Visit note: catalogue supplier of survey and farm equipment.

The customer sells to survey offices, quarries and agricultural colleges. Their buyers pay for mapping flights today and want to fly their own. They need a twin-motor fixed-wing survey drone that photographs the ground from straight above. They expect to sell 1,000 a year.

**Use**
- One person throws it by hand from a field. It lands on its belly on short, damp grass.
- Ready to fly, it weighs no more than 7 kg, and its span is no more than 2.2 m.
- It flies for at least 60 minutes at 18 m/s and survives 4 g in gusts and pull-ups.
- Total motor power is 1,000 W. Their chargers and spare packs are for 22.2 V.

**Camera (given)**
- Mass 0.5 kg, body 80 x 68 x 46 mm. The lens is 60 mm in diameter and 38 mm long, and points down.
- Tripod thread 1/4-20 UNC in one long side, filter thread M52 x 0.75.
- The glass must not touch the ground.

**Transport and rigging**
- The body travels in an estate car, in a space 1.5 m long and 0.8 m wide.
- All wing pieces go in the customer's stock case, 0.9 m long inside.
- One person rigs it in ten minutes with small hand tools. No leads are to be plugged by hand at the wing.
- Wing tips get broken. A damaged outer part of the wing must be changed in the field without glue.

**Cost**
- The airframe, without battery, camera and electronics, should cost no more than 400 euros to make at this volume. The buyer compares us with hand-built composite aircraft at several times that.

Processes and suppliers are open.

The designer's answer:

## What the throw and the 4 g pull-up ask for

I set a mass budget of 5.1 kg. The bead foam I plan on weighs about 150 g/L, and with it the estimate rises to 6.0 kg with wiring. I therefore take loads at 6.0 kg.

- Lift at 4 g: 6.0 × 9.81 × 4 = 235 N. Each outer panel has about 30 % of the area, so it carries 70 N, centred 660 mm from the middle.
- Stall: with 0.53 m² and a lift coefficient of 1.2, √(2 × 59 / (1.225 × 0.53 × 1.2)) = 12 m/s. A throw gives less, so the motors must supply the rest as soon as the aircraft is out of the thrower's reach.

## Where to divide and what to hollow

| Choice | Taken | Alternative | Why it loses |
|---|---|---|---|
| Wing division | Four panels, outer joints at x = 353 | Two halves | Each half is 902 long plus a 12 lock pin: 914, too long for the 900 case |
| Wing height | High, underside at 132 | Low | The propeller axis is 12 above the wing's underside; a 133.5 blade would strike the ground |
| Foam wing | 3.5 walls, ribs, 3 lower skin | Solid | About 11 L at 150 g/L is 1.6 kg, some 0.8 kg more than the shell, which leaves hardly any room under 7 kg |
| Skin | Moulded foam | Laid-up composite | Hours of handwork per airframe don't fit 400 euros |

The span is 2,000. The tail stays on the body, because 1,303 by 690 fits the car. That saves a tail joint and its connectors.

## Carrying lift through a wing that comes apart

The foam gives the shape; carbon tubes carry the bending.

- **Outer spar, 12/10 tube.** The moment peaks at the outer plywood tie: 70 × 0.344 = 24 N m. Divided by 87.8 mm³, that is 274 MPa.
- **Main joiner, 16/14 tube.** At the side frame: 70 × 0.605 + 40 × 0.15 = 48 N m. Divided by 166 mm³, that is 290 MPa. I allow 600 MPa, so both have a factor of about two. The 10/8 rear joiner holds the twist.
- **Ties.** The outer spar and the main joiner lie side by side, so two 6 mm plywood ties, 108 apart, pass the moment across as a couple: 24 / 0.108 = 220 N at the inner one and 290 N at the outer.

The inner wing slides on until a grooved steel pin clicks behind a sprung plate. The groove is 1.7 wide and the plate 1 thick, so the wing has 0.7 of end play. A key releases it through a 6 mm slot; the thrower's fingers can't. The outer panel carries one ASA plate above and one below, which slide over the inner panel, and one M4 screw locks it. That is the field change without glue.

## Thrust, and blades near the grass

Each propeller, 10.5 x 5, should give 22 N. The ideal power is 22^1.5 / √(2 × 1.225 × 0.056) = 280 W, or about 430 W at 65 % efficiency. At 11,500 rpm that is 0.36 N m. The direct-drive motor gives 0.3 N m continuously and 0.4 N m at peak, so full power is for launch and climb. There is no reducer; the motor's own two ball bearings carry the propeller.

The motor sits on a 2 mm aluminium cross, screwed to a 4 mm plywood firewall. The propellers turn opposite ways, and the right one has a left-hand thread so that drag tightens both nuts.

An upright blade clears the floor by only 144 − 133.5 = 10.5. The controllers brake the motors before touchdown, and the ground is then meant to turn the blades level. It can't turn one that stands exactly upright, and a bank of 2.6° about the belly pad's edge uses up the 10.5. The blades must therefore fold or be parked level; neither is in the model yet.

The blades also come within 271 − 133.5 = 137.5 of the body's middle, close to the thrower's arm and face. The autopilot therefore holds both motors still until 0.3 s after the push of the throw has ended. It then starts them only if the aircraft moves at 4 m/s or more over the ground, so a throw that is broken off at a stand starts nothing. A thrower who runs that fast and breaks off isn't guarded; that takes a release sensor in the grip, still to be designed. At 4 m/s the blades have by then gone 4 × 0.3 = 1.2 m on from where the hand let go. The wait costs some speed and up to 9.81 × 0.3² / 2 = 0.44 m of height. It also leaves a sink of up to 2.9 m/s, so the whole height lost before 12 m/s must be worked out before the first throw.

## Control surfaces

All four servos give 0.37 N m at stall. A 15 arm and an 18 horn make that 0.44 N m at the hinge, and I plan on half, 0.22 N m. At 18 m/s the pressure is 198 Pa. With a hinge coefficient of 0.5 at full throw:

- aileron: 198 × 0.0237 × 0.052 × 0.5 = 0.12 N m
- elevator: 198 × 0.035 × 0.056 × 0.5 = 0.19 N m
- rudder: 198 × 0.0146 × 0.073 × 0.5 = 0.11 N m

Film hinges add about 0.006 N m and need no pins.

A 4 g pull-up needs twice the stall speed, 24 m/s. Full elevator would then ask 0.19 × (24 / 18)² = 0.34 N m, over the planned 0.22. The autopilot must limit the throw at speed, or the elevator needs a stronger servo.

## Battery forward, camera under the wing

The 1.9 kg pack (22.2 V, 16 Ah) is the balance weight. It lies in the nose between a plywood bulkhead and an aluminium stop with three holes. Each 10 mm step moves the balance by 10 × 1.9 / 6.0 = 3 mm.

Two plywood side frames hang battery tray, camera plate and avionics deck from the joiners, so heavy items load the tubes and not the foam. Four carbon longerons run from these frames into the tail boom.

The lens points through a 68 port. Its clear filter ends 18 above the floor, and a soft sponge ring, squeezed from 12 to 8 by the lens rim, keeps dirt out.

## Materials and processes at 1,000 a year

| Pieces | Material | Process | What it asks of the shape |
|---|---|---|---|
| Fuselage halves, wings, tail, hatches, pans | Foam | Bead-foam moulding | Draft, open undersides |
| Lower skins | Foam sheet | Die cutting | Flat underside |
| Root ribs, cuffs, joint plates, latch cases | ASA | Injection moulding | Thin, even walls, draft |
| Horns, clevises, lock housings, latch bolts | PA6 | Injection moulding | Link holes drilled afterwards |
| Frames, shelves, ties, firewalls | Plywood | Laser cutting | Flat, with tabs and slots |
| Motor crosses, brackets, covers | Aluminium | Laser cutting, some bent | One thickness each |
| Lock pins; adapters and nuts | Stainless steel 303; aluminium 6061-T6 | Turning | Round, with a few drilled holes |

The volume pays for foam and plastic moulds but not for stamping dies, so the sheet-metal parts are laser-cut. The flat-bottomed wing section lets one die-cut skin, turned over, serve left and right.

Bought in: carbon tubes, motors, controllers, propellers, servos, battery, autopilot, radios, connectors and screws.

## Wires that join as the wing seats

Each root has a D-sub connector with 40 A power contacts, carrying 20 A per motor. Its socket floats 0.4 so that the tubes do the locating. Only three aileron wires cross the outer joint, through connectors in foam cushions. The launch current is 1,000 / 22.2 = 45 A, under a 50 A fuse. On a full pack, at 25.2 V, full throttle would draw about 45 × (25.2 / 22.2)² = 58 A, so the autopilot must cap the throttle. Hoses lead from the nose probe and the flank ports to the airspeed sensor.

## Building and servicing

On the bench, the shelves are fitted out and closed between the side frames. This box goes into one fuselage half with the leads, and the other half closes it. The wings get tubes, ties, motor and wiring from below before the lower skin goes on.

In the field: joiners through the body, inner wings on, outer wings on, two screws, propellers, camera, battery, hatches. The propellers go on before the battery and come off after it, so that no motor can start while fingers hold a blade. The battery is plugged in between the two propellers, so the autopilot keeps both motors off until the arming button on the nose is pressed, after the hatches are shut. The motor mounting is reached by pulling off a magnet-held pan, and the controller through a screwed cover.

## Check against the brief

| Target | Verdict |
|---|---|
| 7 kg | Met by estimate, 6.0 kg; over my 5.1 kg budget, to be weighed |
| Span 2.2 m | Met, 2.0 m |
| Car space 1.5 × 0.8 m | Met, 1,303 × 690 with probe and tail |
| Case 0.9 m | Met; the longest wing piece is 795 with its spar |
| 60 min at 18 m/s | To be tested. At a glide ratio of 10 and 50 % drive efficiency: 59/10 × 18 / 0.5 + 15 = 227 W; 80 % of 355 Wh gives 75 min |
| 4 g | Outer spar and main joiner met by calculation; the other tubes, the plywood ties and the glued joints to be tested |
| 1,000 W, 22.2 V | Met, two 500 W motors |
| Hand throw | To be tested, with the motors' wait included; 44 N of thrust against 59 N of weight |
| Belly landing, damp grass | To be tested once the blades fold or park level; the inner wing bays have drains |
| Camera fit, glass off the ground | Met, 18 mm on flat ground |
| Ten-minute rigging | To be tested; a hex key and a tommy bar are enough |
| No wing leads plugged by hand | Met |
| Outer wing changed without glue | Met, one screw |
| 400 euros | Not costed, which must be done before moulds are ordered; moulded foam, shared flat skins and laser-cut plywood serve it |

Weak spots: the 10.5 mm under an upright blade depends on the brake and on short grass. The dense foam costs mass. The balance, estimated 77 behind the leading edge, must be checked before first flight.

design.py (build123d, millimetres) builds the pieces and their assembly, and ends with product, the parts list, where each made piece names the folder of its shop programs. Part 1 of 4:

FILE: design.py
"""Twin-motor fixed-wing survey drone: a hand-thrown foam airframe with a four-panel wing and a downward camera.

x runs to the right wing tip, y forward from the wing's leading edge, z up from the floor.
The airframe's pieces are drawn about that datum; handed pieces are drawn for the right side and mirrored.
"""
import math
from collections import namedtuple
from functools import cache

from build123d import *


DRAFT = 1
PLY = 3
M3_CLEAR, TAP_RUN_OUT = 3.4, 2
FAR = 200  # reach of cuts that go right through

# ---- Fuselage. Rows: y, half width, bottom, top, height of the widest line, fullness above and below
HULL = [(270, 21, 55, 97, 76, 2, 2), (258, 30, 44, 105, 75, 2.2, 2.2), (242, 39, 33, 112, 73, 2.5, 2.6), (206, 53, 17, 122, 70, 3, 3.2),
        (163, 63, 8, 130, 68, 3.2, 3.8), (100, 72, 4, 139, 70, 3.2, 4.2), (37, 76, 4, 154, 80, 3, 4.5), (0, 77, 4, 167, 88, 2.9, 4.5),
        (-70, 77, 4, 176, 90, 4, 4.5), (-200, 77, 4, 176, 90, 4.4, 4.5), (-320, 77, 4, 176, 90, 4.4, 4.5), (-457, 73, 14, 173, 95, 4.2, 4),
        (-536, 68, 26, 169, 99, 4, 3.6), (-660, 58, 46, 160, 105, 3.6, 3.2), (-728, 52, 57, 156, 108, 3.3, 3), (-815, 40, 71, 151, 112, 3, 3),
        (-900, 28, 88, 146, 118, 2.7, 2.7), (-955, 20, 99, 142, 121, 2.4, 2.4), (-992, 14, 108, 139, 124, 2.1, 2.1),
        (-1005, 9, 115, 135, 125, 2, 2), (-1010, 4, 122, 130, 126, 2, 2)]
CANOPY = [(136, 14, 104, 128, 114, 2, 2), (129, 28, 100, 138, 114, 2.1, 2), (112, 44, 96, 150, 114, 2.2, 2), (78, 60, 96, 162, 114, 2.4, 2),
          (37, 69, 96, 170, 114, 2.6, 2), (2, 70, 96, 172, 114, 2.9, 2)]
DORSAL = [(-485, 3, 160, 171, 166, 2.5, 2.5), (-500, 4, 158, 174, 166, 2.5, 2.5), (-580, 6, 154, 180, 162, 2.5, 2.5),
          (-680, 7, 146, 191, 156, 2.5, 2.5), (-760, 6, 142, 206, 152, 2.5, 2.5)]
NOSE_Y, NOSE_R, NOSE_Z = HULL[0][0], HULL[0][1], HULL[0][4]
NOSE_TIP_L, NOSE_SPIGOT_R, NOSE_SPIGOT_L, SKIN = 14, 13, 4, 1.8

WALL, FORMER, RIB, SHEET = 3.5, 3.2, 3.6, 3
HOLLOW_Y, FORMERS = (-952, 242), (180, 152, 85, -1, -80, -190, -295, -390)
BOOM_FORMERS = [(-497, 42, 132, 47), (-580, 52, 148, 40), (-668, 64.5, 140, 33), (-755, 73, 140, 26)]  # y, and bottom, top and half width of the window
LANDS = [(208.4, 213, 0, FAR), (188, 221, 113, FAR), (-176, -79, 0, 13.6),  # y0, y1, z0, z1: bulkhead's seat, switch's panel, lens seal's seat
         (212, 224, 77, 87),  # round the static tubes
         (-1, 153, 114, FAR), (-56, 0, 159, FAR), (-497, -50, 156.5, FAR),  # hatch seats
         (-468, -398, 132.5, 135.9), (-865, -851, 0, FAR)]  # satellite receiver's shelf, fin spar's socket
GRIP = (70, -190, -50, 125)  # thicker flanks for the thrower's hand: from x, y0, y1, up to z
SERVO_SEAT = (48, 21, 9)

# Room that is kept free of formers, as side outlines (y, z) with their depth from the centre plane
BAY_HALF = 55
BAY = [(134, 18), (149, 27), (149, 108), (1, 108), (-25, 152), (-400, 152), (-400, 24), (-330, 18)]
BAYS = [(BAY, BAY_HALF),
        ([(187, 24.3), (187, 106), (140, 106), (140, 24.3)], 45),  # battery; the formers carry its tray and hold its front end down
        ([(220, 34), (228, 74), (228, 90), (220, 111), (205, 111), (205, 34)], 24),  # window for the airspeed sensor and the arming switch's lead
        ([(220, 50), (140, 50), (140, 18), (187, 18), (220, 28)], 7)]  # duct under the battery
PEGS, PEG_D, PEG_L = [(252, 58), (-22, 162), (-20, 11), (-260, 11), (-497, 30), (-668, 57), (-858, 87), (-965, 114)], 7, 6
# Carbon longerons, high and low in each flank, bonded along foam webs from the side frames to the tail: front and rear end
STIFFENER_D, STIFFENER_BORE, STIFFENER_SEAT = 4, 2.5, 1
STIFFENERS = {"Boom stiffener": (Vector(55.5, -330, 130), Vector(28, -849, 110)), "Belly stiffener": (Vector(55.5, -329, 29), Vector(31, -785, 80))}
TOP_PANEL, TOP_PANEL_AT = (58, 13), Pos(0, -33, 171.6) * Rot(-8, 0, 0)  # the shallow recess between the hatches
BELLY_PAD, BELLY_PAD_Y = (84, 420, 4), -110

# ---- Hatches and their latches
SEAM = 0.5
FRONT_HATCH_Y, FRONT_SEAT_Z, FRONT_OPENING, FRONT_LIP = (1, 138), 118, 100, (57, 100)  # lip: middle, length
MAIN_HATCH_Y, MAIN_HATCH_W, MAIN_HATCH_R, MAIN_SEAT_Z, LEDGE = (-482, -55), 100, 22, 160, 8
TONGUE, TONGUE_GRIP = (30, 30), 8
LATCH, LATCH_WALL, BOLT, BOLT_PLAY, BOLT_L, BOLT_OUT, LATCH_TRAVEL = (20, 46), 1.5, 4, 0.2, 34, 5, 4
KNOB, KNOB_Y, KNOB_HOOK, SIGHT_D, SIGHT_Y = (3.4, 7, 9), -25, 3, 3, -14
LATCH_DEEP = 2 * LATCH_WALL + BOLT + 2 * BOLT_PLAY
LATCH_SPRING_L = LATCH[1] - LATCH_WALL - BOLT_L + BOLT_OUT
KEEPER, KEEPER_GAP, LATCH_WIRE = (26, 14), 2.5, 0.5
LATCH_AT = [Pos(0, FRONT_HATCH_Y[0] + KEEPER_GAP, 169) * Rot(0, 0, 180), Pos(0, MAIN_HATCH_Y[1] - KEEPER_GAP, 176)]  # the lid's top, at the bolt's end

# ---- Wing: a flat-bottomed section, 12 per cent thick
WING_Z, HALF_SPAN, ROOT_CHORD, TIP_CHORD = 132, 1000, 288, 224
NOSE_H, EDGE_T, CROWN, FLAT_FROM, CHORD_SLOPE = 10, 3, 0.24, 0.07, 0.033
ROOT_X, JOINT_X = 98, 353
TAPER = (ROOT_CHORD - TIP_CHORD) / (HALF_SPAN - JOINT_X)
OUTER_WING = [(JOINT_X, 0, 1), (700, 0, 1), (935, 0, 1), (955, -3, 0.96), (969, -10, 0.88), (985, -29, 0.72), (995, -58, 0.48), (HALF_SPAN, -100, 0.2)]  # x, leading edge, crown
AILERON_X, AILERON_GAPS, AILERON_CHORD, AILERON_HORN_X = (501, 956), (5, 1.5), 52, 640
WEB, ROOT_RIB_W, ROOT_RIB_CHORDS, STUB_X, STUB_FLARE = 2.5, 19, (296, 304), 45, 1.5
WING_RIB_W, WING_RIB_CHORD, WING_RIB_STEP = 21, 292, (16, -205)
JOINT_W, CUFF_Y, JOINT_PLATE_Y, JOINT_RIB_Y, JOINT_NOTCH_Y = 50, -41, (-223, -42), (-175, -58), -190
JOINT_POSTS, JOINT_BOSS_D = [(-51, 30), (-183, 25)], 10  # y, length
LOCK_POST_AT, LOCK_POST_D, LOCK_POST_L, LOCK_POST_FLANGE, LOCK_POST_THREAD, LOCK_PAD_H = (338, -124), 8, 30, (14, 2), 10, 35.4
JOINT_LEAD_IN = (3, 0.6)  # length and rise, on the edges of plate and sole

# Carbon tubes: y, height over the wing's underside, diameter, bore, first and last x
Tube = namedtuple("Tube", "y h d bore x0 x1")
MAIN_JOINER, REAR_JOINER, OUTER_SPAR = Tube(-78, 15, 16, 14, -320, 320), Tube(-185, 12, 10, 8, -250, 250), Tube(-99, 13, 12, 10, 205, 855)
SLIP = 0.2
MAIN_SLEEVE, REAR_SLEEVE = [t._replace(d=t.d + 2, bore=t.d + SLIP, x0=ROOT_X + WEB, x1=t.x1 + 0.5) for t in (MAIN_JOINER, REAR_JOINER)]
SPAR_SLEEVE = OUTER_SPAR._replace(d=OUTER_SPAR.d + 2, bore=OUTER_SPAR.d + SLIP, x0=200, x1=JOINT_X - PLY)
LOCATING_PIN = Tube(-22, 13, 5, 0, JOINT_X - 33, JOINT_X + 12)  # enters 8 before the joint plates do
PIN_COLLAR, PIN_POINT, SLEEVE_SOCKET = (9, 12), 1.5, (1.5, 6)  # socket: wall, depth

# Plywood ties, threaded on the sleeves: inboard face, outline (y, height)
TIE_T, TIE_SLIP, TIE_WINDOW = 6, 0.2, (-142, 14, 58, 11)
INNER_TIE = (205, [(-65, SHEET), (-65, 28), (-125, 28), (-196, 20), (-196, SHEET)])
OUTER_TIE = (313, [(-65, SHEET), (-65, 28), (-112, 28), (-112, SHEET)])

# The wing's underside: outlines of its flat skins, ribs (x), solid lands (x0, x1, y0, y1) and pockets (also their depth)
GLUE_LAP, SKIN_Y, CUT_SLIP = 4, (-250, -21), 0.4
INNER_SKIN = [(ROOT_X + WING_RIB_W, SKIN_Y[0]), (349, SKIN_Y[0]), (349, -17), (310, -17), (310, -54), (138, -54), (138, SKIN_Y[1]), (ROOT_X + WING_RIB_W, SKIN_Y[1])]
OUTER_SKIN = [(358, SKIN_Y[0]), (490, -237), (490, -209), (939, -164), (939, SKIN_Y[1]), (358, SKIN_Y[1])]
INNER_BAYS_X, INNER_RIBS, OUTER_RIBS = (104.5, 344), (121, 203.5, 270), (430, 505, 580, 665, 760, 850)
INNER_LANDS = [(318, 350, -109.5, -65.5), (328, 350, -135, -100), (240, 254.5, -195, -175),  # beside the outer tie, round the lock post, at the rear sleeve's end
               (240, 314, -58, 0), (171, 211, -53, 0), (310, 350, -31, 0)]  # under the nacelle, the controller's seat, round the locating pin
OUTER_LANDS = [(350, 371, -31, 0), (580, 619, -80, -42)]  # round the locating pin, the servo's seat
INNER_POCKETS = [(90, 110, -67, -20.5, 24), (90, 130, -58, -29, 22), (160, 270, -64, -24, 13), (260, 280, -64, -57, 13), (326, 360, -80, -58, 17),
                 (90, 109, -132, -118, 18), (90, 108, -90, -65, 26.5), (90, 108, -194, -176, 20.5), (317, 345, -25, -19, 16.5)]
OUTER_POCKETS = [(345, 385, -80, -64, 17), (380, 590, -77, -67, 15)]
SERVO_WINDOW = (584, 630, -84, -36)
DRAIN_D, DRAINS = 4, [(162, -243), (237, -243), (307, -243)]
COVER, COVER_T, COVER_SCREWS, COVER_POST = [(132, -58), (269, -58), (269, -25), (228, -25), (228, -13), (132, -13)], 1, [(145, -17.5), (221, -17.5)], 15

# ---- Wing lock and connectors
LOCK_Y, LOCK_H, LOCK_TRAVEL, LOCK_SCREW_PITCH = -125, 11, 2, 24
PIN_D, PIN_L, PIN_CONE, GROOVE_D, GROOVE_W, PIN_STUD = 7, 12.2, (2, 5), 4, 1.7, (4, 8)
CATCH_T, CATCH_W, CATCH_Z, CATCH_FLANGES, CATCH_HOLE, CATCH_DROP, CATCH_PLAY = 1, 12, (-LOCK_H, 7.5), (7, 7), 8.4, 2, 0.2
LOCK_SPRING_D, LOCK_SPRING_L, LOCK_WIRE, HOUSING_W, HOUSING_WALL = 5, 10, 0.5, 32, 2
HOUSING_T, HOUSING_NOTCH, KEY_SLOT = CATCH_T + 2 * CATCH_PLAY + HOUSING_WALL, (HOUSING_W + 1, 8), 6
PIN_TOMMY, NUT_TRAP = (2, 6), (7.2, 11.4, 5)  # cross hole: size, place; trap: across flats, outside, depth
INSERT_L, INSERT_WALL = 4, 0.5
DSUB_Y, DSUB_H, DSUB_FLANGE, DSUB_SHELL, DSUB_PITCH, DSUB_PAD, DSUB_BACK = -43, 15, (39.1, 12.5, 1), (26.2, 9.2), 33.3, 0.6, 9  # D-sub shell A, IEC 60807-3
DSUB_POWER, DSUB_SIGNAL = [(-7.5, 0), (7.5, 0)], [(-1.4, 1.4), (1.4, 1.4), (-2.8, -1.4), (0, -1.4), (2.8, -1.4)]
DSUB_FLOAT, DSUB_SEAT, DSUB_BOSS = 0.4, WEB + DSUB_PAD + DSUB_FLANGE[2], 7
PLUG_Y, PLUG_H, PLUG, PLUG_PITCH, CUSHION = -72, 12, (11.7, 5.5, 10), 3.5, (18, 12)  # MR30

# ---- Nacelle and propeller drive
MOTOR_X, MOTOR_Y, MOTOR_Z = 271, 36, 144
NACELLE = [(65, 24, 120, 168, 144, 2, 2), (59, 31, 115, 173, 144, 2.1, 2.1), (44, 39, 109, 179, 144, 2.2, 2.2), (12, 44, 108, 183, 143, 2.2, 2.2),
           (-15, 42, 114, 184, 148, 2.1, 2.1), (-42, 34, 127, 182, 156, 2, 2), (-78, 19, 150, 175, 163, 2, 2), (-94, 8, 159, 169, 164, 2, 2),
           (-101, 2, 162, 165, 163.5, 2, 2)]
PAN_Y, INLET_D, MOTOR_BAY_D, PLENUM_Y, OUTLET = 5, 41, 55, 16, (24, -48, 172)  # outlet: width, rear end, roof
FIREWALL_D, FIREWALL_T, FIREWALL_HOLE, CROSS_T, CROSS_PCD, CROSS_W, CROSS_HUB, CROSS_HOLE = 61, 4, 32, 2, 45, 8, 22, 9
MAGNET, MAGNET_AT, KEY_WAY = (6, 3), (35.5, 22), 3.2
TEE_NUT, STOP_NUT = (3, 4.4, 3.5, 9, 0.8), (4, 5.5, 4, 15, 1)  # thread, barrel, its length, flange, its thickness
MOTOR_D, MOTOR_L, MOTOR_BASE_T, STATOR, MOTOR_HOLES, SHAFT_D, SHAFT_L, LEAD_R = 35, 34, 4, (28, 14), (19, 25), 5, 7, 18
BEARING_TUBE, ESC, ESC_AT = 13, (52, 26, 13), (191, -40, WING_Z + 13)
ESC_SUPPLY, ESC_SIGNAL = 2.5, -8.5  # places of its sockets across its inboard end
ADAPTER_D, ADAPTER_L, ADAPTER_FLANGE, ADAPTER_NECK, ADAPTER_PCD, ADAPTER_SCREW, ADAPTER_CLEAR = 26, 13, 4, 14, 19.5, 2.5, 2.7
STUD_D, STUD_L, STUD_THREAD, BELL_END = 6, 18, 10, 5.9
PROP_D, PROP_PITCH, PROP_HUB, PROP_ANGLES = 267, 127, (19, 9), (0, 20)
BLADE = [(5, 11, 5), (16, 15, 4.5), (32, 22, 3.6), (52, 27, 3), (75, 26, 2.4), (100, 21, 1.8), (120, 14, 1.3), (130, 9, 1), (PROP_D / 2, 4, 0.8)]  # radius, chord, thickness
SPINNER_D, SPINNER_L, SPINNER_TIP, SPINNER_THREAD, TOMMY_D, TOMMY_H, WASHER_T = 14, 21, (10, 4.5), 9, 2.5, 15, 1.6

# ---- Tail. Rows: span station, leading edge, trailing edge, thickness, share of it left at the tip
TAIL_Z, ELEVATOR_Y, RUDDER_Y, SADDLE_Y, HINGE_T, LAND = 126, -900, -880, -670, 12, (14, 27)
TAILPLANE = [(52, -728, -956, 22, 1), (180, -760, -956, 18, 1), (300, -790, -956, 15, 1), (322, -798, -956, 14, 1), (335, -809, -953, 13, 0.85),
             (342, -825, -947, 13, 0.6), (345, -848, -938, 12, 0.35)]
FIN = [(140, -690, -966, 22, 1), (190, -712, -961, 21, 1), (260, -765, -954, 18, 1), (328, -818, -947, 14, 1), (341, -830, -944, 13, 0.85),
       (347, -840, -940, 13, 0.6), (350, -853, -932, 12, 0.35)]  # heights
ELEVATOR_ROOT, RUDDER_Z, ELEVATOR_HORN_X, RUDDER_HORN_Z = (32, 23), 150, -50, 170
TAIL_SPAR, FIN_SPAR = Tube(-835, 0, 6, 4, -310, 310), Tube(-858, 0, 6, 4, 95, 325)
TAIL_HEEL, TAIL_SKIN, TAIL_RIBS = 16, [(310, -887), (310, -812), (52, -746)], (36, 125, 215)  # half the lower skin's outline
TORQUE_BAR, TORQUE_BAR_L, TORQUE_BAR_Y, BAR_NOTCH = 5, 260, -8.5, (18, 22)

# ---- Hinges, horns, pushrods and servos
BEVEL, HINGE_GAP, TAPE_W, TAPE_T = 15, 1.5, 24, 0.05  # at full throw the film takes 0.8 % of strain and 0.006 N m
HORN_H, HORN_T, HORN_EYE, HORN_BASE, HORN_BASE_Y, HORN_SCREW_Y, HORN_GRIP, HORN_POST = 18, 1.8, 3.2, (14, 22, 1.6), -14, -17, 10.4, 5.2
BACKING, HORN_PILOT, LINK_PLAY = (13, 13, 1.5), 1.85, 0.05
ROD_D, ROD_BEND, ROD_JOG, ROD_TAIL, ROD_THREAD = 2, 2, 6.4, 7, 12
CLEVIS, CLEVIS_NOSE, CLEVIS_SLOT, CLEVIS_GRIP, CLEVIS_PIN = (17, 4.6, 6), 3, (2.3, 6.5), 6, 2
KNURL_D, KNURL_ROOT, KNURL_L, KNURL_TEETH = 2.15, 1.85, 1.5, 12  # under the clevis pin's head
SERVO, SERVO_AXIS, SERVO_DOWN, SERVO_EARS, SPLINE_D, SERVO_TOP = (28.5, 13, 26), 7, 20, (40, 2), 5, 11.1
ARM_R, ARM_T, ARM_Z, SPLINE_TEETH, SPLINE_L = 15, 2, 11.5, 25, 3
SWEEP = math.atan(TAPER)
AILERON_Y = AILERON_CHORD - ROOT_CHORD + TAPER * (AILERON_HORN_X - JOINT_X)

# A control run. frame: on the hinge line at the horn, x along the hinge, y toward the servo, z into the surface.
# reach, height: the servo's axis; arm, case, hand: the ways in which its arm (z), its long end (y) and its body (x) lie; tape: its ends along the hinge.
Control = namedtuple("Control", "frame reach height arm case hand tape travel")
CONTROLS = {
    "right aileron": Control(Plane((AILERON_HORN_X, AILERON_Y, WING_Z), (math.cos(SWEEP), math.sin(SWEEP), 0), (0, 0, 1)), 138, 6.7, -1, 1, -1, (-136, 314), (-22, 28)),
    "left aileron": Control(Plane((-AILERON_HORN_X, AILERON_Y, WING_Z), (math.cos(SWEEP), -math.sin(SWEEP), 0), (0, 0, 1)), 138, 6.7, -1, 1, 1, (-314, 136), (-22, 28)),
    "elevator": Control(Plane((ELEVATOR_HORN_X, ELEVATOR_Y, TAIL_Z - HINGE_T / 2), (1, 0, 0), (0, 0, 1)), 80, -31, 1, 1, 1, (-270, 370), (-20, 20)),
    "rudder": Control(Plane((-HINGE_T / 2, RUDDER_Y, RUDDER_HORN_Z), (0, 0, -1), (1, 0, 0)), 260, -15, -1, -1, 1, (-156, 18), (-25, 25))}
AILERON, ELEVATOR, RUDDER = CONTROLS["right aileron"], CONTROLS["elevator"], CONTROLS["rudder"]

# ---- Plywood box. Shelves: underside, rear and front end, tabs
Shelf = namedtuple("Shelf", "z y0 y1 tabs")
TRAY, CAMERA_PLATE, DECK = Shelf(25, -84, 205, (-55, 60, 116)), Shelf(54, -195, -88, (-172, -110)), Shelf(60, -392, -220, (-365, -245))
BOX_HALF, TAB, TAB_PLAY, FRAME_INSET, FRAME_EYE = BAY_HALF - PLY, 20, 0.4, 1.5, 6
FRAME_WINDOWS = [(108, 67, 58, 56), (40, 67, 56, 56), (-38, 52, 66, 28), (-134, 99, 82, 68), (-244, 106, 82, 64), (-343, 95, 84, 42),  # y, z, length, height
                 (-262, 40, 104, 22), (-146, 36, 68, 18)]
TRAY_NOSE = [(43, 147), (43, 184), (27, TRAY.y1)]  # half width, y
TRAY_WINDOWS, DECK_WINDOWS = [(-44, 56, 56), (14, 60, 18), (116, 44, 36), (165, 44, 18)], [(-355, 28, 52), (-278, 24, 56)]  # y, width, length
BULKHEAD, BULKHEAD_TENON, WIRE_WAY = (84, 79, 20), 36, (10, 14)  # width, height, corner
FENCE, FENCE_TABS, FENCE_SLOT = (100, 16), (-30, 30), 2.2

# ---- Battery, camera and avionics
CELL_D, CELLS, WRAP = 21.5, (4, 6), 1  # 21700 cells, upright
BATTERY = (CELLS[0] * CELL_D + 2 * WRAP, CELLS[1] * CELL_D + 2 * WRAP, 74)
BATTERY_CAP, BATTERY_LEAD, HANDLE = (62, 7), (26, 9), (20, 1, 20)  # cap over fuse and protection board: length, height; handle: width, thickness, loop
MAT, MAT_WINDOW = (72, 104, 1.5), (44, 76)
BATTERY_Y, BATTERY_Z, BATTERY_REAR = TRAY.y1 - BATTERY[1] / 2, TRAY.z + PLY + MAT[2], TRAY.y1 - BATTERY[1]
STRAP_YS, STRAP = (103, 127), (16, 1)
STOP, STOP_HOLES, STOP_HOLE = (36, 42, 18), (34, 24, 14), 5.8  # width, foot, height; each hole moves the balance 3 aft
CAMERA, CAMERA_Y, LENS, LENS_PORT, PAD_T = (80, 68, 46), -131, (60, 38), 68, 3
CAMERA_Z = CAMERA_PLATE.z + PLY + PAD_T
FILTER_THREAD, FILTER, SEAL, SEAL_Z = (52, 2), (54, 4), (82, 55, 12), 14  # M52 x 0.75
TRIPOD_D, TRIPOD_CLEAR, TRIPOD_DEEP, TRIPOD_H = 6.35, 6.8, 6.5, 26  # 1/4-20 UNC, ISO 1222
BRACKET, BRACKET_T, BRACKET_HOLES = (40, 24, 38), 2, (24, 16)  # width, foot, height; the holes' pitch and their distance from the upright
BOARD, BOARD_Y, BOARD_HOLES, BOARD_CORNER, BOARD_POST = (84, 80, 1.6), -42, [(36, -35.5), (-36, -35.5)], 3, 8
FENCE_Y = BOARD_Y + BOARD[1] / 2
BOARD_PADS = {"J1": (-12, 27), "J2": (28, 2.2), "J3": (-28, 2.2), "J4": (28, 24), "J5": (-22, -26)}  # battery, right and left motor, regulator, autopilot
WIRE_HOLES = {"J1": (3, (12, 0)), "J2": (4.5, (0, -7.2)), "J3": (4.5, (0, -7.2)), "J4": (2.7, (-5, 0))}  # drill, and the step to the second hole
BOARD_Z = TRAY.z + PLY + BOARD_POST
DECK_TOP = DECK.z + PLY
AUTOPILOT, AUTOPILOT_Y = (44, 84, 15), -278
PORTS = {"power": (-11, 34, 6), "airspeed": (11, 34, 4), "arming": (11, 22, 3), "shutter": (-11, 22, 2), "receiver": (-11, -2, 5), "radio": (11, -2, 6), "gps": (0, -16, 8)}  # x, y, pins; JST GH
RAIL, RAIL_Y, RAIL_PITCH = ["left motor", "left aileron", "rudder", "elevator", "supply 1", "supply 2", "right aileron", "right motor"], -34, 5.08
REGULATOR, REGULATOR_AT = (33, 55, 13), (BOX_HALF, -40, 88)
RECEIVER, RECEIVER_AT = (18, 32, 9), (-34, -358, DECK_TOP)
RADIO, RADIO_AT = (26, 48, 11), (33, -362, DECK_TOP)
SOCKET_INSET, SHUTTER_AT = 6, (-20, -24)
GPS, GPS_AT = (50, 15), (0, -440, 136)
SENSOR, BARB, BARB_PITCH, BARB_H = (20, 14, 15), (2.5, 4), 7, 11
SENSOR_AT = Plane((-BARB_PITCH / 2, TRAY.y1 + PLY, 49), (-1, 0, 0), (0, 1, 0)).location  # on the bulkhead, barbs up
STATIC_AT, STATIC_TUBE, STATIC_X, STATIC_MITRE, TEE = (0, TRAY.y1 + PLY + BARB_H, 82), (3, 0.5), (9, 48.3), 20, (6, 28)  # tube: size, wall; tee: size, length
PITOT_D, PITOT_Y = 4, (241, 293)
SWITCH_AT, SWITCH_D, SWITCH_HEAD, SWITCH_L, SWITCH_PANEL, SWITCH_TRAVEL = (0, 207, 120), 12, (14, 1.5), 12, 6, 1.5
BUTTON_D, SWITCH_THREAD = 9, 9.5

UP = (Align.CENTER, Align.CENTER, Align.MIN)
DOWN = (Align.CENTER, Align.CENTER, Align.MAX)
UNDERSIDE = Plane.XY.offset(WING_Z)


# ---------------------------------------------------------------- Outer shapes
def faired(rows, shares, sizes):
    """Rows at the given shares of the way along curves that pass through the given ones and never overshoot them."""
    steps = [math.hypot(b[0] - a[0], max(abs(v - u) for u, v in zip(a[1:sizes], b[1:sizes]))) for a, b in zip(rows, rows[1:])]
    rates = [[(v - u) / h for u, v in zip(a, b)] for a, b, h in zip(rows, rows[1:], steps)]
    slopes = [rates[0], *([2 * p * q / (p + q) if p * q > 0 else 0 for p, q in zip(a, b)] for a, b in zip(rates, rates[1:])), rates[-1]]
    for share in shares:
        s, k = share * sum(steps), 0
        while k < len(steps) - 1 and s > steps[k]:
            s, k = s - steps[k], k + 1
        t, h = s / steps[k], steps[k]
        yield [(1 + 2 * t) * (1 - t) ** 2 * a + t * (1 - t) ** 2 * h * p + t * t * (3 - 2 * t) * b + t * t * (t - 1) * h * q
               for a, b, p, q in zip(rows[k], rows[k + 1], slopes[k], slopes[k + 1])]


def toward_tip(count):
    return [math.sin(math.pi / 2 * 0.94 * k / count) / math.sin(math.pi / 2 * 0.94) for k in range(count + 1)]


def pod(rows, count, x=0, around=28):
    """A smooth body along y through rounded sections."""
    sections = []
    for y, half, bottom, top, mid, above, below in faired(rows, [k / count - 0.12 * math.sin(2 * math.pi * k / count) for k in range(count + 1)], 4):
        points = []
        for k in range(around):
            turn = 2 * math.pi * (k + 3) / around + math.pi
            c, s = math.cos(turn), math.sin(turn)
            n, high = (above, top - mid) if s > 0 else (below, mid - bottom)
            r = (abs(c) ** n + abs(s) ** n) ** (-1 / n)
            points.append(Vector(x + half * r * c, y, mid + high * r * s))
        sections.append(Wire([Edge.make_spline(points, periodic=True, parameters=list(range(around + 1)))]))
    return Solid.make_loft(sections)


def foil(x, chord=ROOT_CHORD, lead=0, crown=CROWN * ROOT_CHORD, grow=0):
    """The wing's section at x, from y = lead back to y = -chord, grown all round by grow."""
    nose, run = NOSE_H + CHORD_SLOPE * lead, chord + lead
    at = lambda y, h: Vector(x, y, WING_Z + h)
    front, heel = at(lead + grow, nose), at(lead - FLAT_FROM * run, -grow)
    upper, lower = at(-chord - grow, EDGE_T + 0.8 * grow), at(-chord - grow, -grow)
    return Wire([Edge.make_bezier(front, at(lead + grow, nose + crown / 3 + grow), at(lead - run / 3, (2 * nose + 2 * crown + EDGE_T) / 3 + grow), upper),
                 Edge.make_line(upper, lower), Edge.make_line(lower, heel), Edge.make_bezier(heel, at(lead + grow, -grow), front)])


def panel(x0, x1, grow=0, flare=0, chords=(ROOT_CHORD, ROOT_CHORD)):
    """A length of the root section, which opens toward x1 by the angle flare."""
    more = abs(x1 - x0) * math.tan(math.radians(flare))
    return Solid.make_loft([foil(x0, chords[0], grow=grow), foil(x1, chords[1], grow=grow + more)], ruled=True)


def tail_foil(at, hinge, lead, trail, thick, share, flat_below=False):
    """A section with a flat land at the hinge; at(y, t) places a point t off its middle plane."""
    edges, fore, aft, land, edge = [], hinge + LAND[0], hinge - LAND[1], share * HINGE_T / 2, EDGE_T / 2
    for side in (1, -1):
        nose = [(lead, share * thick / 2), (lead + 0.45 * (fore - lead), share * thick * 0.75), (lead + 0.85 * (fore - lead), land), (fore, land)]
        if flat_below and side < 0:
            nose = [(lead, land), (lead - TAIL_HEEL, land)]
        edges += [Edge.make_bezier(at(lead, 0), *[at(y, side * t) for y, t in nose]),
                  Edge.make_line(at(nose[-1][0], side * land), at(aft, side * land)),
                  Edge.make_bezier(at(aft, side * land), at(aft + (trail - aft) / 3, side * land), at(trail, side * edge))]
    return Wire([*edges[:3], Edge.make_line(at(trail, edge), at(trail, -edge)), *edges[:2:-1]])


def tailplane_section(x, *row):
    return tail_foil(lambda y, t: Vector(x, y, TAIL_Z + t), ELEVATOR_Y, *row, flat_below=True)


@cache
def hull_skin():
    return pod(HULL, 48)


def inset(rows, wall):
    """Rows of a body's inside; the wall is measured across, so it grows where the body tapers fast."""
    slopes = [abs((b[1] - a[1]) / (b[0] - a[0])) for a, b in zip([rows[1], *rows], rows)]
    return [(y, half - w, bottom + w, top - w, *rest) for (y, half, bottom, top, *rest), slope in zip(rows, slopes) for w in [wall * math.hypot(1, slope)]]


@cache
def hull_inside(wall=WALL):
    return pod(inset(HULL[:-1], wall), 48)


@cache
def nacelle_skin():
    return pod(NACELLE, 18, MOTOR_X, 20)


@cache
def outer_wing_skin():
    chord = lambda x: ROOT_CHORD - TAPER * (x - JOINT_X)
    return Solid.make_loft([foil(x, chord(x), lead, share * CROWN * (chord(x) + lead)) for x, lead, share in faired(OUTER_WING, toward_tip(34), 2)])


@cache
def tailplane_skin():
    """The right half, with its elevator, outboard of the fuselage."""
    return Solid.make_loft([tailplane_section(*row) for row in faired(TAILPLANE, toward_tip(26), 2)])


def tailplane_centre(half=TAILPLANE[0][0]):
    return Solid.extrude(Face(tailplane_section(-half, *TAILPLANE[0][1:])), (2 * half, 0, 0))


@cache
def fin_skin():
    return Solid.make_loft([tail_foil(lambda y, t: Vector(t, y, z), RUDDER_Y, *row) for z, *row in faired(FIN, toward_tip(22), 2)])


# ---------------------------------------------------------------- Features that several pieces share
def block(x0, x1, y0, y1, z0, z1):
    return Solid.make_box(x1 - x0, y1 - y0, z1 - z0, Plane((x0, y0, z0)))


def pad(plane, at, size, amount, corner=3, taper=DRAFT, mode=Mode.ADD):
    """A drafted rectangle with round corners, raised from a plane of the piece being built."""
    with BuildSketch(plane) as outline:
        with Locations(at):
            RectangleRounded(*size[:2], corner) if corner else Rectangle(*size[:2])
    extrude(outline.sketch, amount, taper=taper, mode=mode)


def pocket(plane, at, size, amount, corner=3, taper=DRAFT):
    pad(plane, at, size, amount, corner, taper, Mode.SUBTRACT)


def boss(plane, places, d, amount, taper=0, mode=Mode.ADD):
    with BuildSketch(plane) as circles:
        with Locations(*places):
            Circle(d / 2)
    extrude(circles.sketch, amount, taper=taper, mode=mode)


def bore(plane, places, d, amount, taper=0):
    boss(plane, places, d, amount, taper, Mode.SUBTRACT)


def rounded_outline(plane, corners, radius):
    with BuildSketch(plane) as outline:
        Polygon(*corners, align=None)
        fillet(outline.vertices(), radius)
    return outline.sketch


def tube_groove(tube, floor, past=(0, 0)):
    """A groove from below whose round roof seats a tube."""
    r, z = tube.d / 2, floor + tube.h
    flare = 20 * math.tan(math.radians(DRAFT))
    with BuildSketch(Plane.YZ.offset(tube.x0 - past[0])) as section:
        with BuildLine():
            Polyline((tube.y - r, z), (tube.y - r - flare, z - 20), (tube.y + r + flare, z - 20), (tube.y + r, z))
            ThreePointArc((tube.y + r, z), (tube.y, z + r), (tube.y - r, z))
        make_face()
    extrude(section.sketch, tube.x1 - tube.x0 + sum(past), dir=(1, 0, 0), mode=Mode.SUBTRACT)


def patch(u0, u1, v0, v1):
    return Face(Wire.make_polygon([(u0, v0), (u1, v0), (u1, v1), (u0, v1)]))


def hollow_from_below(skin, floor, outline, bays, ribs, lands, tubes):
    """Bays between ribs under an upper wall, a saddle over each tube, and the recess for the flat lower skin."""
    with BuildSketch(Plane.XY.offset(floor - 1)) as plan:
        add(bays)
        for solid in [*lands, *[(x - RIB / 2, x + RIB / 2, -5 * FAR, 0) for x in ribs], *[(t.x0, t.x1, t.y - 0.3 * t.d, t.y + 0.3 * t.d) for t in tubes]]:
            add(patch(*solid), mode=Mode.SUBTRACT)
    cores = extrude(plan.sketch, 40, dir=(0, 0, 1), taper=DRAFT / 2, mode=Mode.PRIVATE)
    for core in cores.solids():
        add(core & (Pos(0, 0, -WALL) * skin), mode=Mode.SUBTRACT)
    extrude(rounded_outline(Plane.XY.offset(floor + SHEET), outline, 2), SHEET + 1, dir=(0, 0, -1), mode=Mode.SUBTRACT)


def inside_lap(outline):
    return Face(Wire.make_polygon(outline).offset_2d(-GLUE_LAP, Kind.INTERSECTION))


def underside_pockets(pockets):
    for x0, x1, y0, y1, depth in pockets:
        pocket(UNDERSIDE.offset(-20), ((x0 + x1) / 2, (y0 + y1) / 2), (x1 - x0, y1 - y0 + 0.8), 20 + depth, 2)


def behind_hinge(control, side):
    """All that lies behind the bevel of the fixed surface (side 1) or of the moving one (side -1)."""
    lean = lambda h: side * (HINGE_GAP / 2 + h * math.tan(math.radians(BEVEL)))
    corners = [(-5 * FAR, y, h) for y, h in ((lean(-8), -8), (lean(30), 30), (-FAR, 30), (-FAR, -8))]
    return control.frame.location * Solid.extrude(Face(Wire.make_polygon(corners)), (10 * FAR, 0, 0))


def horn_seat(control):
    bore(control.frame.offset(-1), [(0, HORN_SCREW_Y)], HORN_POST + 0.2, HORN_GRIP + 2)
    pocket(control.frame.offset(HORN_GRIP), (0, HORN_SCREW_Y), (BACKING[0] + 0.4, BACKING[1] + 0.4), 6, taper=-DRAFT)


def servo_plane(control, x_dir=None):
    """Under the servo's ears, z along its shaft, x away from its long end."""
    local = Plane((control.hand * (ARM_Z + ROD_JOG / 2), control.reach, control.height), x_dir or (0, -control.case, 0), (-control.hand, 0, 0))
    return Plane(control.frame.location * local.location)


# ---------------------------------------------------------------- Fuselage
def tail_seat():
    """Room for the tailplane and the elevator's torque bar, between the fuselage and the fin's saddle."""
    add(tailplane_centre(FAR / 2) - behind_hinge(ELEVATOR, -1), mode=Mode.SUBTRACT)
    pocket(Plane.YZ.offset(-FAR / 2), (ELEVATOR_Y + TORQUE_BAR_Y, TAIL_Z - 2), BAR_NOTCH, FAR, taper=0)


def fuselage_bays():
    """The hollows between the right half's wall, formers, lands, peg bosses and the webs that carry the longerons."""
    r = PEG_D / 2 + FORMER
    formers = [(y - FORMER / 2, y + FORMER / 2, 0, FAR) for y in [*FORMERS, *[row[0] for row in BOOM_FORMERS]]]
    bosses = [(y - r, y + r, *((0, z + r) if z < WING_Z else (z - r, FAR))) for y, z in PEGS[1:-1]]
    with BuildPart() as cores:
        with BuildSketch():
            add(patch(*HOLLOW_Y, 1, FAR - 1))
            for solid in LANDS + formers + bosses:
                add(patch(*solid), mode=Mode.SUBTRACT)
            for front, rear in STIFFENERS.values():
                with Locations(side_view(front, rear)):
                    Rectangle((rear - front).length - 2 * STIFFENER_D, FORMER, mode=Mode.SUBTRACT)
        extrude(amount=ROOT_X - ROOT_RIB_W, taper=DRAFT / 2)
    return (Plane.YZ.offset(-1) * cores.part - block(GRIP[0], FAR, *GRIP[1:3], 0, GRIP[3])) & hull_inside()


@cache
def fuselage_half():
    """What both halves share, drawn for the right one."""
    y0, y1 = MAIN_HATCH_Y
    rib_face = Plane.YZ.offset(ROOT_X - WEB + 1)
    with BuildPart() as half:
        add(hull_skin())
        add(pod(DORSAL, 10, around=16))
        boss(Plane.XZ.offset(-NOSE_Y), [(0, NOSE_Z)], 2 * NOSE_SPIGOT_R, -NOSE_SPIGOT_L)
        pad(Plane(LATCH_AT[0]).offset(-LATCH_WALL), (0, KEEPER_GAP + KEEPER[1] / 2), (KEEPER[0] + 2, KEEPER[1] + 2), -WALL, taper=-30)  # seats the whole front keeper
        add(block(0, FAR, -6 * FAR, 2 * FAR, -1, 2 * FAR), mode=Mode.INTERSECT)
        add(panel(ROOT_X - WEB, STUB_X, flare=STUB_FLARE, chords=(ROOT_RIB_CHORDS[0], ROOT_RIB_CHORDS[1] + 10)))  # wing shoulder
        add(fuselage_bays(), mode=Mode.SUBTRACT)
        add(block(-1, FAR, -6 * FAR, SADDLE_Y, TAIL_Z, 2 * FAR), mode=Mode.SUBTRACT)
        tail_seat()
        for outline, depth in BAYS:
            extrude(rounded_outline(Plane.YZ, outline, 4), depth, taper=DRAFT, mode=Mode.SUBTRACT)
        for y, low, high, depth in BOOM_FORMERS:
            pocket(Plane.XZ.offset(-y - 2 * FORMER), (0, (low + high) / 2), (2 * depth, high - low), 4 * FORMER, 12, 0)
        for name in STIFFENERS:
            with BuildSketch(Plane(stiffener_place(name, 1))):
                Circle(STIFFENER_D / 2)
                with Locations((STIFFENER_D / 2 - STIFFENER_SEAT, 0)):
                    Rectangle(BAY_HALF + STIFFENER_D, STIFFENER_D + CUT_SLIP, align=(Align.MAX, Align.CENTER))
            extrude(amount=stiffener(name).x1, mode=Mode.SUBTRACT)
        # hatch seats and openings; the main opening ends over the satellite receiver's shelf
        add(block(-1, FAR, *FRONT_HATCH_Y, FRONT_SEAT_Z, FAR), mode=Mode.SUBTRACT)
        add(block(-1, FRONT_OPENING / 2, *FRONT_HATCH_Y, FRONT_SEAT_Z - 20, FAR), mode=Mode.SUBTRACT)
        pocket(Plane.XY.offset(MAIN_SEAT_Z), (0, (y0 + y1) / 2), (MAIN_HATCH_W, y1 - y0), 30, MAIN_HATCH_R, 0)
        pocket(Plane.XY.offset(GPS_AT[2]), (0, (y0 + y1) / 2), (MAIN_HATCH_W - 2 * LEDGE, y1 - y0 - 2 * LEDGE), 30, MAIN_HATCH_R - LEDGE, 0)
        for place in tongue_places():
            pocket(Plane(place).offset(PLY), (0, 0), (TONGUE[0] + CUT_SLIP, TONGUE[1] + 8), -PLY - 3, 0, 0)
        for place in LATCH_AT:
            pocket(Plane(place).offset(-LATCH_WALL), (0, KEEPER_GAP + KEEPER[1] / 2 - 1), (KEEPER[0] + 0.2, KEEPER[1] + 2.2), 10, 0, 0)
            pocket(Plane(place), (0, KEEPER_GAP), (2 * BOLT, 2 * BOLT_OUT), -LATCH_DEEP, 0, 0)
        pocket(Plane(TOP_PANEL_AT), (0, 0), TOP_PANEL, 10, taper=0)
        # wing root
        for tube in (MAIN_JOINER, REAR_JOINER):
            bore(Plane.YZ, [(tube.y, WING_Z + tube.h)], tube.d + 2 * FRAME_EYE + 2.5, BAY_HALF, DRAFT)
            bore(Plane.YZ.offset(BAY_HALF - 1), [(tube.y, WING_Z + tube.h)], tube.d + 2, ROOT_X - BAY_HALF, DRAFT)
        pocket(Plane.YZ, (DSUB_Y, WING_Z + DSUB_H), (DSUB_SHELL[0] + 6, DSUB_SHELL[1] + 9), ROOT_X)
        pocket(rib_face, (DSUB_Y, WING_Z + DSUB_H), (DSUB_FLANGE[0] + 6, DSUB_FLANGE[1] + 6), -10)
        pocket(rib_face, (LOCK_Y, WING_Z + LOCK_H), (HOUSING_W + 2, 60), -13)
        # camera port, airspeed probe, static port and arming switch
        bore(Plane.YZ, [STATIC_AT[1:]], STATIC_TUBE[0], BAY_HALF)
        bore(Plane.XY, [(0, CAMERA_Y)], LENS_PORT, TRAY.z)
        bore(Plane.XZ.offset(-PITOT_Y[1]), [(0, NOSE_Z)], PITOT_D, PITOT_Y[1] - PITOT_Y[0])
        switch = Plane(SWITCH_AT)
        bore(switch, [(0, 0)], SWITCH_HEAD[0] + 1, 10)
        bore(switch, [(0, 0)], SWITCH_D + 0.2, -SWITCH_L)
        bore(switch.offset(-SWITCH_PANEL), [(0, 0)], SWITCH_HEAD[0] + 4, -SWITCH_L)
        bore(Plane.XY.offset(FIN_SPAR.x0), [(0, FIN_SPAR.y)], FIN_SPAR.d + 0.1, TAIL_Z - FIN_SPAR.x0)
    return half.part


def stiffener(name):
    front, rear = STIFFENERS[name]
    return Tube(0, 0, STIFFENER_D, STIFFENER_BORE, 0, round((rear - front).length, -1))


def stiffener_place(name, side):
    front, rear = (Vector(side * end.X, end.Y, end.Z) for end in STIFFENERS[name])
    way = (rear - front).normalized()
    return Plane(front, Vector(1, 0, 0) - way * way.X, way).location


def side_view(front, rear):
    """The middle of a longeron in a sketch of (y, z), with x along it."""
    middle, way = (front + rear) / 2, front - rear
    return Pos(middle.Y, middle.Z) * Rot(0, 0, math.degrees(math.atan2(way.Z, way.Y)))


def tongue_places():
    reach = TONGUE[1] / 2 - TONGUE_GRIP
    return [Pos(0, FRONT_HATCH_Y[1] - reach, FRONT_SEAT_Z - PLY), Pos(0, MAIN_HATCH_Y[0] + reach, MAIN_SEAT_Z - PLY)]


def make_fuselage_right():
    with BuildPart() as shell:
        add(fuselage_half())
        boss(Plane.YZ, PEGS, PEG_D, -PEG_L, 5)
    return shell.part


def servo_well(control):
    """The room of a tail servo: a recess for its ears, and a shaft into the boom."""
    middle = (SERVO_AXIS - SERVO[0] / 2, 0)
    with BuildPart() as well:
        pad(servo_plane(control), middle, (SERVO_EARS[0] + 1, SERVO[1] + 1.5), 70, 1, -DRAFT)
        pad(servo_plane(control), middle, (SERVO[0] + 0.4, SERVO[1] + 0.2), -SERVO_DOWN - 1, 0, 0)
    return well.part


def servo_seat(control):
    """A block round a tail servo, drawn out to the left flank."""
    (length, width, depth), middle = SERVO_SEAT, SERVO_AXIS - SERVO[0] / 2
    box = (servo_plane(control).location * block(middle - length / 2, middle + length / 2, -width / 2, width / 2, -depth, 2 * depth)).bounding_box()
    return block(-FAR, box.max.X, box.min.Y, box.max.Y, box.min.Z, box.max.Z)


def make_fuselage_left():
    half = mirror(fuselage_half(), Plane.YZ)
    with BuildPart() as shell:
        add(half)
        bore(Plane.YZ, PEGS, PEG_D + 0.1, -PEG_L - 0.5, 5)
        for control in (ELEVATOR, RUDDER):
            add(servo_seat(control) & hull_inside(WALL / 2))
            add(servo_well(control), mode=Mode.SUBTRACT)
    return shell.part


def latch_seat(place):
    pocket(Plane(place).offset(-LATCH_WALL), (0, 3 - LATCH[1] / 2), (LATCH[0] + 0.4, LATCH[1] + 6.4), 12, 2, -DRAFT)
    pocket(Plane(place).offset(-LATCH_DEEP), (0, 3 - LATCH[1] / 2), (LATCH_DEEP + 0.4, LATCH[1] + 6.2), LATCH_DEEP, 0, -DRAFT)


def make_front_hatch():
    y0, y1 = FRONT_HATCH_Y
    seat = Plane.XY.offset(FRONT_SEAT_Z)
    with BuildPart() as hatch:
        add(hull_skin())
        add(pod(CANOPY, 14))
        add(block(-FAR, FAR, y0 + 3 * SEAM, y1 - SEAM, FRONT_SEAT_Z, FAR), mode=Mode.INTERSECT)
        pad(seat, (0, FRONT_LIP[0]), (FRONT_OPENING - SEAM, FRONT_LIP[1]), -5, 8, 10)  # lip that centres it
        with BuildSketch(seat.offset(-6)) as plan:
            with Locations((0, FRONT_LIP[0])):
                RectangleRounded(FRONT_OPENING - 12, FRONT_LIP[1] - 10, 8)
        core = extrude(plan.sketch, 60, taper=DRAFT, mode=Mode.PRIVATE)
        latch_land = LATCH_AT[0] * block(-LATCH[0] / 2 - WALL, LATCH[0] / 2 + WALL, -LATCH[1] - WALL, 0, -LATCH_DEEP - WALL, 10)
        add((core - latch_land) & pod(inset(CANOPY[1:], WALL + 0.5), 14), mode=Mode.SUBTRACT)
        latch_seat(LATCH_AT[0])
    return hatch.part


def make_main_hatch():
    y0, y1 = MAIN_HATCH_Y
    with BuildPart() as hatch:
        add(hull_skin())
        pad(Plane.XY.offset(MAIN_SEAT_Z), (0, (y0 + y1) / 2), (MAIN_HATCH_W - SEAM, y1 - y0 - 2 * SEAM), 30, MAIN_HATCH_R, 3 * DRAFT, Mode.INTERSECT)
        rear, front, half = y0 + TONGUE[1], y1 - LATCH[1] - 2 * WALL, MAIN_HATCH_W / 2 - LEDGE
        pitch = (front - rear) / 3
        with BuildSketch(Plane.XY.offset(MAIN_SEAT_Z - 1)) as plan:
            with Locations(*[(0, rear + (k + 0.5) * pitch) for k in range(3)]):
                RectangleRounded(2 * half, pitch - RIB, 4)
        add(extrude(plan.sketch, 20, taper=DRAFT, mode=Mode.PRIVATE) & hull_inside(), mode=Mode.SUBTRACT)
        latch_seat(LATCH_AT[1])
    return hatch.part


def make_nose_tip():
    """A cap along z, with a collar for the airspeed probe."""
    radius = (NOSE_R ** 2 + NOSE_TIP_L ** 2) / (2 * NOSE_TIP_L)
    with BuildPart() as tip:
        with Locations((0, 0, NOSE_TIP_L - radius)):
            Sphere(radius)
            Sphere(radius - SKIN, mode=Mode.SUBTRACT)
        split(bisect_by=Plane.XY)
        boss(Plane.XY.offset(NOSE_TIP_L - 1), [(0, 0)], PITOT_D + 2 * SKIN, NOSE_SPIGOT_L + 1 - NOSE_TIP_L, DRAFT)
        bore(Plane.XY, [(0, 0)], PITOT_D + 0.1, NOSE_TIP_L)
    return tip.part


def make_belly_pad():
    with BuildPart() as skid:
        with BuildSketch():
            RectangleRounded(*BELLY_PAD[:2], 30)
            with Locations((0, CAMERA_Y - BELLY_PAD_Y)):
                Circle(LENS_PORT / 2, mode=Mode.SUBTRACT)
        extrude(amount=BELLY_PAD[2])
    return skid.part


def make_lens_seal():
    """The lens's rim squeezes it by a third, and so shuts the camera port"""
    return sleeve(*SEAL)


# ---------------------------------------------------------------- Wing
def motor_bay():
    """Air inlet, room for the motor, the firewall's slot and the plenum behind it."""
    front, back = MOTOR_Y - CROSS_T, MOTOR_Y - CROSS_T - FIREWALL_T
    with BuildSketch(Plane((MOTOR_X, 0, MOTOR_Z), (0, 0, 1), (-1, 0, 0))) as profile:
        Polygon((0, PLENUM_Y), (MOTOR_BAY_D / 2 - 1, PLENUM_Y), (MOTOR_BAY_D / 2, back), (FIREWALL_D / 2, back), (FIREWALL_D / 2, front), (MOTOR_BAY_D / 2, front),
                (MOTOR_BAY_D / 2, MOTOR_Y + 6), (INLET_D / 2, MOTOR_Y + 18), (INLET_D / 2, MOTOR_Y + MOTOR_L), (0, MOTOR_Y + MOTOR_L), align=None)
    revolve(profile.sketch, Axis((MOTOR_X, 0, MOTOR_Z), (0, 1, 0)), mode=Mode.SUBTRACT)


def magnet_places():
    return [(MOTOR_X + k * MAGNET_AT[0], MAGNET_AT[1]) for k in (1, -1)]


def key_ways():
    """Grooves in the inlet, through which a ball-end key reaches the cross's two upper screws."""
    for k in (1, -1):
        outward = Vector(k, 0, 1).normalized()
        head = Vector(MOTOR_X, MOTOR_Y, MOTOR_Z) + outward * CROSS_PCD / 2
        way = Vector(0, MOTOR_L, 0) - outward * (CROSS_PCD - MOTOR_D - KEY_WAY) / 2
        with BuildSketch(Plane(head, (0, 0, -1), (0, 1, 0))) as groove:
            SlotCenterPoint((KEY_WAY, 0), (0, 0), KEY_WAY)
        extrude(groove.sketch, way.length, dir=way.normalized(), mode=Mode.SUBTRACT)


def pan_room():
    return block(MOTOR_X - 60, MOTOR_X + 60, PAN_Y, FAR, 0, MOTOR_Z)


def joint_notch():
    """Room at the outer joint for ribs, cuffs and posts."""
    add(block(JOINT_X - PLY, JOINT_X + PLY, JOINT_NOTCH_Y, 10, 0, FAR), mode=Mode.SUBTRACT)
    bore(Plane.XY, [(JOINT_X, y) for y, _ in JOINT_POSTS], JOINT_BOSS_D + 1, FAR)
    pocket(UNDERSIDE.offset(-1), (JOINT_X, LOCATING_PIN.y), (2 * PIN_COLLAR[1] + 4, PIN_COLLAR[0] + 1.5), LOCATING_PIN.h + PIN_COLLAR[0] / 2 + 1.5, 1)

@cache
def make_inner_wing_right():
    width, rear, roof = OUTLET
    with BuildPart() as wing:
        add(panel(ROOT_X + WEB, JOINT_X - SEAM))
        hollow_from_below(panel(0, JOINT_X), WING_Z, INNER_SKIN, patch(*INNER_BAYS_X, SKIN_Y[0] + GLUE_LAP, SKIN_Y[1] - GLUE_LAP),
                          INNER_RIBS, INNER_LANDS, [MAIN_SLEEVE, REAR_SLEEVE, SPAR_SLEEVE])
        add(nacelle_skin() - block(0, JOINT_X, -FAR, INNER_SKIN[4][1], 0, WING_Z + 28))
        add(pan_room(), mode=Mode.SUBTRACT)
        motor_bay()
        key_ways()
        bore(Plane.XY.offset(MOTOR_Z), magnet_places(), MAGNET[0] + 0.2, MAGNET[1])
        pocket(Plane.XY.offset(roof - 70), (MOTOR_X, (rear + PLENUM_Y + 4) / 2), (width, PLENUM_Y + 4 - rear), 70)  # cooling outlet
        underside_pockets(INNER_POCKETS)
        tube_groove(MAIN_SLEEVE, WING_Z, (1, 0))
        tube_groove(REAR_SLEEVE, WING_Z, (1, 0))
        tube_groove(SPAR_SLEEVE, WING_Z, (0, 5))
        for x, outline in (INNER_TIE, OUTER_TIE):
            slot = [(y, WING_Z + (h if h > SHEET else 0)) for y, h in outline]
            extrude(rounded_outline(Plane.YZ.offset(x), slot, 1), TIE_T, dir=(1, 0, 0), mode=Mode.SUBTRACT)
        bore(UNDERSIDE.offset(COVER_POST), COVER_SCREWS, 6.4, -COVER_POST - 1)
        joint_notch()
        bore(Plane.XY, [LOCK_POST_AT], LOCK_POST_D + 0.1, FAR)
        bore(UNDERSIDE.offset(SHEET + LOCK_POST_FLANGE[1]), [LOCK_POST_AT], LOCK_POST_FLANGE[0] + 0.4, -5)
    return wing.part


def make_inner_wing_left():
    return mirror(make_inner_wing_right(), Plane.YZ)


def make_nacelle_pan():
    with BuildPart() as pan:
        add(nacelle_skin())
        add(pan_room(), mode=Mode.INTERSECT)
        motor_bay()
        pocket(Plane.XY.offset(MOTOR_Z), (MOTOR_X, PAN_Y), (OUTLET[0], 2 * PLENUM_Y), -LEAD_R - 4)  # for cooling air and the phase leads
        bore(Plane.XY.offset(MOTOR_Z), magnet_places(), MAGNET[0] + 0.2, -MAGNET[1])
    return pan.part


@cache
def make_outer_wing_right():
    x0, x1 = AILERON_X[0] - AILERON_GAPS[0], AILERON_X[1] + AILERON_GAPS[1]
    with BuildPart() as wing:
        add(outer_wing_skin())
        add(behind_hinge(AILERON, 1) & block(x0, x1, -2 * FAR, 0, 0, FAR), mode=Mode.SUBTRACT)
        hollow_from_below(outer_wing_skin(), WING_Z, OUTER_SKIN, inside_lap(OUTER_SKIN), OUTER_RIBS, OUTER_LANDS, [OUTER_SPAR._replace(x1=OUTER_RIBS[-1])])
        underside_pockets([*OUTER_POCKETS, (*SERVO_WINDOW, AILERON.height + SERVO[1] / 2)])
        tube_groove(OUTER_SPAR, WING_Z)
        joint_notch()
    return wing.part


def make_outer_wing_left():
    return mirror(make_outer_wing_right(), Plane.YZ)


@cache
def make_aileron_right():
    with BuildPart() as aileron:
        add(outer_wing_skin())
        add(behind_hinge(AILERON, -1) & block(*AILERON_X, -2 * FAR, 0, 0, FAR), mode=Mode.INTERSECT)
        horn_seat(AILERON)
    return aileron.part


def make_aileron_left():
    return mirror(make_aileron_right(), Plane.YZ)


def lower_skin(floor, outline):
    extrude(rounded_outline(Plane.XY.offset(floor), outline, 2), SHEET, dir=(0, 0, 1))


def make_inner_skin():
    with BuildPart() as skin:
        lower_skin(WING_Z, INNER_SKIN)
        bore(UNDERSIDE, DRAINS, DRAIN_D, SHEET)
    return skin.part


def make_controller_cover():
    """Shuts the pocket over the plugs, carries the motor controller, and cools it in the propeller's wash"""
    with BuildPart() as cover:
        extrude(rounded_outline(Plane.XY, COVER, 3), COVER_T)
        bore(Plane.XY, COVER_SCREWS, M3_CLEAR, COVER_T)
    return cover.part


def make_outer_skin():
    x0, x1, y0, y1 = SERVO_WINDOW
    with BuildPart() as skin:
        lower_skin(WING_Z, OUTER_SKIN)
        pocket(UNDERSIDE, ((x0 + x1) / 2, (y0 + y1) / 2), (x1 - x0, y1 - y0), SHEET, 2, 0)
    return skin.part


def root_rib(way, width, chords, flare, pin_hole):
    """An orange cap whose web lies on the root joint, and whose skirt reaches over the foam toward way."""
    face = Plane.YZ.offset(ROOT_X)
    inner = chords[0] + (chords[1] - chords[0]) * WEB / width
    connector, seat = (DSUB_Y, WING_Z + DSUB_H), face.offset(way * DSUB_SEAT)
    recess, inserts = [size + 2 * DSUB_FLOAT for size in DSUB_FLANGE[:2]], [(DSUB_Y + k * DSUB_PITCH / 2, connector[1]) for k in (1, -1)]
    with BuildPart() as rib:
        add(panel(ROOT_X, ROOT_X + way * width, SKIN, flare, chords))
        add(panel(ROOT_X + way * WEB, ROOT_X + way * (width + 0.1), 0, flare, (inner, chords[1])), mode=Mode.SUBTRACT)
        pad(face.offset(way * WEB), connector, [size + 2 * SKIN for size in recess], way * (DSUB_SEAT + SKIN - WEB))
        boss(seat, inserts, DSUB_BOSS, way * (INSERT_L + 1), DRAFT)
        pocket(seat, connector, recess, -way * DSUB_SEAT, 1, -DRAFT)  # the connector goes in from outside, with its wires on
        pocket(seat, connector, [size + 2 * DSUB_FLOAT for size in DSUB_SHELL], way * 2 * INSERT_L, 2.5, -DRAFT)
        bore(seat, inserts, 2.5 + 2 * INSERT_WALL, way * 2 * INSERT_L)
        bore(face, [(LOCK_Y, WING_Z + LOCK_H)], pin_hole, way * WEB)
        for tube in (MAIN_JOINER, REAR_JOINER):
            with Locations(across(ROOT_X, tube.y, tube.h, -way)):
                CounterSinkHole((tube.d + SLIP) / 2, (tube.d + SLIP) / 2 + 0.5, WEB, 90)
        if way < 0:
            with Locations(*lock_screws(1)):
                CounterSinkHole(1.1, 2.3, 4, 90)
    return rib.part


def across(x, y, h, way):
    """A place on the wing, h over its underside, with z along the span toward way and y up."""
    return Plane((x, y, WING_Z + h), (0, way, 0), (way, 0, 0)).location


def connector_screws(side, way):
    return [across(side * (ROOT_X + way * DSUB_SEAT), DSUB_Y + k * DSUB_PITCH / 2, DSUB_H, -side * way) for k in (1, -1)]


def lock_screws(side):
    return [across(side * ROOT_X, LOCK_Y + k * LOCK_SCREW_PITCH / 2, LOCK_H, side) for k in (1, -1)]


@cache
def make_fuselage_rib_right():
    with BuildPart() as rib:
        add(root_rib(-1, ROOT_RIB_W, ROOT_RIB_CHORDS, STUB_FLARE, PIN_D + 0.3))
        pocket(Plane.YZ.offset(ROOT_X - WEB), (LOCK_Y, WING_Z), HOUSING_NOTCH, -ROOT_RIB_W, 0, -DRAFT)  # the lock goes in from below
    return rib.part


def make_fuselage_rib_left():
    return mirror(make_fuselage_rib_right(), Plane.YZ)


@cache
def make_wing_rib_right():
    web, (wall, depth) = Plane.YZ.offset(ROOT_X + WEB), SLEEVE_SOCKET
    with BuildPart() as rib:
        add(root_rib(1, WING_RIB_W, (WING_RIB_CHORD, WING_RIB_CHORD), DRAFT, PIN_STUD[0] + 0.2))
        for tube in (MAIN_SLEEVE, REAR_SLEEVE):  # sockets that line the sleeves up with the joiners' holes
            boss(web, [(tube.y, WING_Z + tube.h)], tube.d + 2 * wall + SLIP, depth, DRAFT)
            bore(web, [(tube.y, WING_Z + tube.h)], tube.d + SLIP / 4, depth, -DRAFT)
        boss(web, [(LOCK_Y, WING_Z + LOCK_H)], NUT_TRAP[1], NUT_TRAP[2], DRAFT)
        with BuildSketch(web):
            with Locations((LOCK_Y, WING_Z + LOCK_H)):
                RegularPolygon(NUT_TRAP[0] / 2, 6, major_radius=False, rotation=30)
        extrude(amount=NUT_TRAP[2], taper=-DRAFT, mode=Mode.SUBTRACT)
        pocket(Plane.YZ.offset(ROOT_X + WING_RIB_STEP[0]), (WING_RIB_STEP[1] - FAR / 2, WING_Z), (FAR, FAR), 10, 0, -10)
    return rib.part


def make_wing_rib_left():
    return mirror(make_wing_rib_right(), Plane.YZ)


@cache
def make_nose_cuff_right():
    """Caps the leading edge to the right of an outer joint, which lies at x = 0, and seats the locating pin."""
    pin = [(LOCATING_PIN.y, WING_Z + LOCATING_PIN.h)]
    with BuildPart() as cuff:
        add(panel(0, JOINT_W / 2, SKIN - 0.2, DRAFT))
        add(panel(WEB, JOINT_W / 2 + 0.1, 0, DRAFT), mode=Mode.SUBTRACT)
        pocket(Plane.YZ, (CUFF_Y - FAR, WING_Z), (2 * FAR, FAR), JOINT_W, 0, -DRAFT)
        boss(Plane.YZ.offset(WEB), pin, PIN_COLLAR[0], PIN_COLLAR[1] - WEB, DRAFT)
        bore(Plane.YZ, pin, LOCATING_PIN.d + SLIP / 2, PIN_COLLAR[1], -0.6 * DRAFT)
        bore(Plane.YZ, pin, LOCATING_PIN.d + 1.4, 1, 45)  # lead-in
    return cuff.part


def make_nose_cuff_left():
    return mirror(make_nose_cuff_right(), Plane.YZ)
